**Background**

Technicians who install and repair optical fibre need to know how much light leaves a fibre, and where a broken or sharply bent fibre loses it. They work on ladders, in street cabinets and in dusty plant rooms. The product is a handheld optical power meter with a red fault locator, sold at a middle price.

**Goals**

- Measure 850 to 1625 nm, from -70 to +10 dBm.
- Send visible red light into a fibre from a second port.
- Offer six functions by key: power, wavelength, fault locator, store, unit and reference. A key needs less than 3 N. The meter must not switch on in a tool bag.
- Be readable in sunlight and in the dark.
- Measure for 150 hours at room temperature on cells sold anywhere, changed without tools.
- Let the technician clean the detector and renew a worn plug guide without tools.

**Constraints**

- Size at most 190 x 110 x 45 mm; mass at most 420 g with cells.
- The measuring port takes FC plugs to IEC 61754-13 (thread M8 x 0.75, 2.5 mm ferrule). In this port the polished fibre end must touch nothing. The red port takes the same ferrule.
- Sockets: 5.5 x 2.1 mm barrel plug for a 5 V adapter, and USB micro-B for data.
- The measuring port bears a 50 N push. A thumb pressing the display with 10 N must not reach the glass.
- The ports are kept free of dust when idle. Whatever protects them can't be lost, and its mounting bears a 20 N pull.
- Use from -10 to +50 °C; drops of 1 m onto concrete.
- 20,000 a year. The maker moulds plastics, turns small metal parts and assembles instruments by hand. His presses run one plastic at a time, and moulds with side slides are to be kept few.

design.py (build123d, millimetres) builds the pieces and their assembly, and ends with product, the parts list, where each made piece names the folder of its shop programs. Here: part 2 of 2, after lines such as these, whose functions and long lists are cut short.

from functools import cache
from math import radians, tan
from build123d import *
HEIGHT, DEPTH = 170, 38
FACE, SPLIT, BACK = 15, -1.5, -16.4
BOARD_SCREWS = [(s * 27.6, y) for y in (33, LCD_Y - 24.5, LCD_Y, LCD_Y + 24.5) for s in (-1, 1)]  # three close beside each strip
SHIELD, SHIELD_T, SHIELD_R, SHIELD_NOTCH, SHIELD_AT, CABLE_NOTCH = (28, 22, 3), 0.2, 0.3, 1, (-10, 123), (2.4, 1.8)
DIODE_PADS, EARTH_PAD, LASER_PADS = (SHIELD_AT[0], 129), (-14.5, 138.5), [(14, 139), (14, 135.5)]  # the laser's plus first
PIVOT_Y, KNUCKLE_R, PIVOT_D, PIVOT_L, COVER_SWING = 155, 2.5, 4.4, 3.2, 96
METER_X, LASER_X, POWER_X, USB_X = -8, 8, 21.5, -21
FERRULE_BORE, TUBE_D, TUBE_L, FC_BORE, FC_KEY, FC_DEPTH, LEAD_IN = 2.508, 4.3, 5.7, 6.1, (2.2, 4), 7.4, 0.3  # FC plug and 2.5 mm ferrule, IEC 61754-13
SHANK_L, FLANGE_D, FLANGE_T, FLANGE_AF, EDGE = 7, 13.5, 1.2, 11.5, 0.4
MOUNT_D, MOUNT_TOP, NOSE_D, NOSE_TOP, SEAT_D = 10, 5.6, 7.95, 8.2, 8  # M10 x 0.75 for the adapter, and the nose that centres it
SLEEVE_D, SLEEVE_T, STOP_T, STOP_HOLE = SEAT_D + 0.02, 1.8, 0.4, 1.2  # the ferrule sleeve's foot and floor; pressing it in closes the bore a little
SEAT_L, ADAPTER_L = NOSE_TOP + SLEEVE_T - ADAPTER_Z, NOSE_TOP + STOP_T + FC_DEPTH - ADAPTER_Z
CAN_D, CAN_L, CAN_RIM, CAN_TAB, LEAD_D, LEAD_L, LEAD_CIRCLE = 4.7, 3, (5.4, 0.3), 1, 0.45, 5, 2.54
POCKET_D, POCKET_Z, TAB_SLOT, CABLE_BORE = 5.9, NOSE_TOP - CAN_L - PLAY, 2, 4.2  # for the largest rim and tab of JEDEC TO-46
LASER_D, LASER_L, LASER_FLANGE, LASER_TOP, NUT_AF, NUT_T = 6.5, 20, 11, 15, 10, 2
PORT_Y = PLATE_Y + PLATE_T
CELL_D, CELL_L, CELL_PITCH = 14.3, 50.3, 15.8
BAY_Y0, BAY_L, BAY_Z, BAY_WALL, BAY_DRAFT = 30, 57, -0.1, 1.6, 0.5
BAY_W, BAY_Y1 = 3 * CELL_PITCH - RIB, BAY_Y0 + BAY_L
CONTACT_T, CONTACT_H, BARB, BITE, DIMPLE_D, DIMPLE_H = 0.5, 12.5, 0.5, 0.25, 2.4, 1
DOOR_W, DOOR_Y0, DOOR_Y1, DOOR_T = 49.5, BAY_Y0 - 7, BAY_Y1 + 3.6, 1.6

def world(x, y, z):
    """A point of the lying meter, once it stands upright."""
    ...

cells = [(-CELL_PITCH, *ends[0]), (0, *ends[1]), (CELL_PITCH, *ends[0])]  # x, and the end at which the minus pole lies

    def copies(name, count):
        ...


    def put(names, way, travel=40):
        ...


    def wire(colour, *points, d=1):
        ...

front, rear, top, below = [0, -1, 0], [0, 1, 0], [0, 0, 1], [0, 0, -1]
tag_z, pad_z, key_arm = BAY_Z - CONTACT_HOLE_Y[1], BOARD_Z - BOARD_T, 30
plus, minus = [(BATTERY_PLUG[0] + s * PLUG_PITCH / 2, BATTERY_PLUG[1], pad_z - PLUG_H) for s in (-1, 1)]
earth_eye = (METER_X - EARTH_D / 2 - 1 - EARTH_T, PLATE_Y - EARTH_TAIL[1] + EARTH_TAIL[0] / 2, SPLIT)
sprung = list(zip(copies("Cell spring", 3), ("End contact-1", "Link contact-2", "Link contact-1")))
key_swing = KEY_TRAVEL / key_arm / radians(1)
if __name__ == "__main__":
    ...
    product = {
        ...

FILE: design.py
        "cables": [
            # the cells' wires end in a plug, and are long enough to lay the halves side by side
            wire("red", ((CELL_PITCH, BAY_Y1, tag_z), (0, 1, 0)), ((12, 104, -5), (0, 1, 0)), ((13, 124, -9), (1, 0, 0)), (plus, (0, 0, 1))),
            wire("black", ((-CELL_PITCH, BAY_Y0 + CONTACT_T, tag_z), (0, 1, 0)), ((0, 55, tag_z), (1, 1, 0)), ((28, 88, 0), (0, 1, 0)), ((26, 120, -8), (-1, 1, 0)), (minus, (0, 0, 1))),
            *[wire(colour, ((LASER_X + s, PORT_Y - LASER_L, SPLIT), (0, -1, 0)), ((pad[0], 129, 1 + s), (0, 1, 0)), ((*pad, pad_z), (0, 0, 1))) for colour, s, pad in zip(("red", "black"), (-1, 1), LASER_PADS)],
            # screened twin from the diode to its pads under the shield; the screen joins the case lead to ground
            wire("grey", ((METER_X, PORT_Y + POCKET_Z - LEAD_L, SPLIT), (0, -1, 0)), ((METER_X, PORT_Y - SHANK_L, SPLIT), (0, -1, 0)),
                 ((SHIELD_AT[0], SHIELD_AT[1] + SHIELD[1] / 2, pad_z - 0.9), (0, -1, 0)), ((*DIODE_PADS, pad_z - 0.9), (0, -1, 0)), d=1.6),
            wire("green", (earth_eye, (-1, -1, 0)), ((*EARTH_PAD, pad_z), (0, 0, 1))),
        ],
        "order": [
            put(["Front case-1"], rear),
            {"group": "keys", "steps": [put(copies("Carbon pill", 6), rear), put(["Keypad-1"], front)]}, put(["@keys"], rear),  # the pills go in at moulding
            put(["LCD glass-1"], rear), put(copies("Contact strip", 2), rear),
            {"group": "adapter", "steps": [put(["FC adapter-1"], top), put(["Ferrule sleeve-1"], below)]},
            {"group": "ports", "steps": [put(["Port plate-1"], top), put(["Receptacle-1", "Laser module-1"], top), put(["Earth tag-1"], below), put(copies("Port nut", 2), below),
                                         put(["Photodiode-1"], top), put(["@adapter"], top)]},
            {"group": "backlight", "steps": [put(["Light guide-1"], front), put(["Reflector-1"], rear), put(["Diffuser-1"], front)]},
            # the ports' wires and then the shield are soldered on the bench, and the unit goes into the case as one
            {"group": "circuit", "steps": [put(["Board-1"], rear), put(["@ports"], top), put(["Shield-1"], rear), put(["@backlight"], front)]},
            put(["@circuit"], rear), put(copies("Board screw", len(BOARD_SCREWS)), rear),
            put(["Dust cover-1"], top),
            *[{"group": f"sprung {plate}", "steps": [put([plate], rear), put([coil], [0, 0, end])]} for (coil, plate), (_, end, _) in zip(sprung, cells)],
            {"group": "back", "steps": [put(["Rear case-1"], rear), *[put([f"@sprung {plate}"], rear) for _, plate in sprung], put(["End contact-2"], rear)]},
            put(["@back"], rear), put(copies("Case screw", 4), rear),
            put(["Window-1"], front), put(["Key panel-1"], front), put(copies("Cell", 3), rear),
            {**put(["Battery door-1"], [0, 1, 0.3]), "turn": {"at": world(0, DOOR_Y0, BACK), "axis": [-1, 0, 0], "angle": 30}},
            put(["Shell-1"], front),
        ],
        "show": [
            {"move": {"flip": COVER_SWING}, "seconds": 1.5},
            {"move": {"power key": key_swing}, "seconds": 0.4}, {"move": {"power key": 0}, "light": True, "seconds": 0.6},
            {"move": {"wavelength key": key_swing}, "seconds": 0.4}, {"move": {"wavelength key": 0}, "seconds": 0.4},
            {"move": {"locator key": key_swing}, "seconds": 0.4}, {"move": {"locator key": 0}, "seconds": 0.8},
            {"move": {"flip": 0}, "seconds": 1.5},
        ],
        "tolerances": {
            "Ferrule sleeve": {"features": [{"at": [SLEEVE_D / 2, 0, SLEEVE_T / 2], "size": "h6"}, {"at": [FERRULE_BORE / 2, 0, TUBE_L / 2], "size": [-0.002, 0.002]}]},
            "FC adapter": {"features": [{"at": [SEAT_D / 2, 0, SEAT_L - SLEEVE_T / 2], "size": "H6"}]},
        },
        "spec": {"size": [97, DEPTH, HEIGHT], "grams": 380, "volts": 4.5, "watts": 0.5, "mates": [["FC adapter-1", "M8x0.75"]],
                 "loads": [{"on": "FC adapter-1", "newtons": 50, "way": below}, {"joint": "flip", "newtons": 20}]},
    }
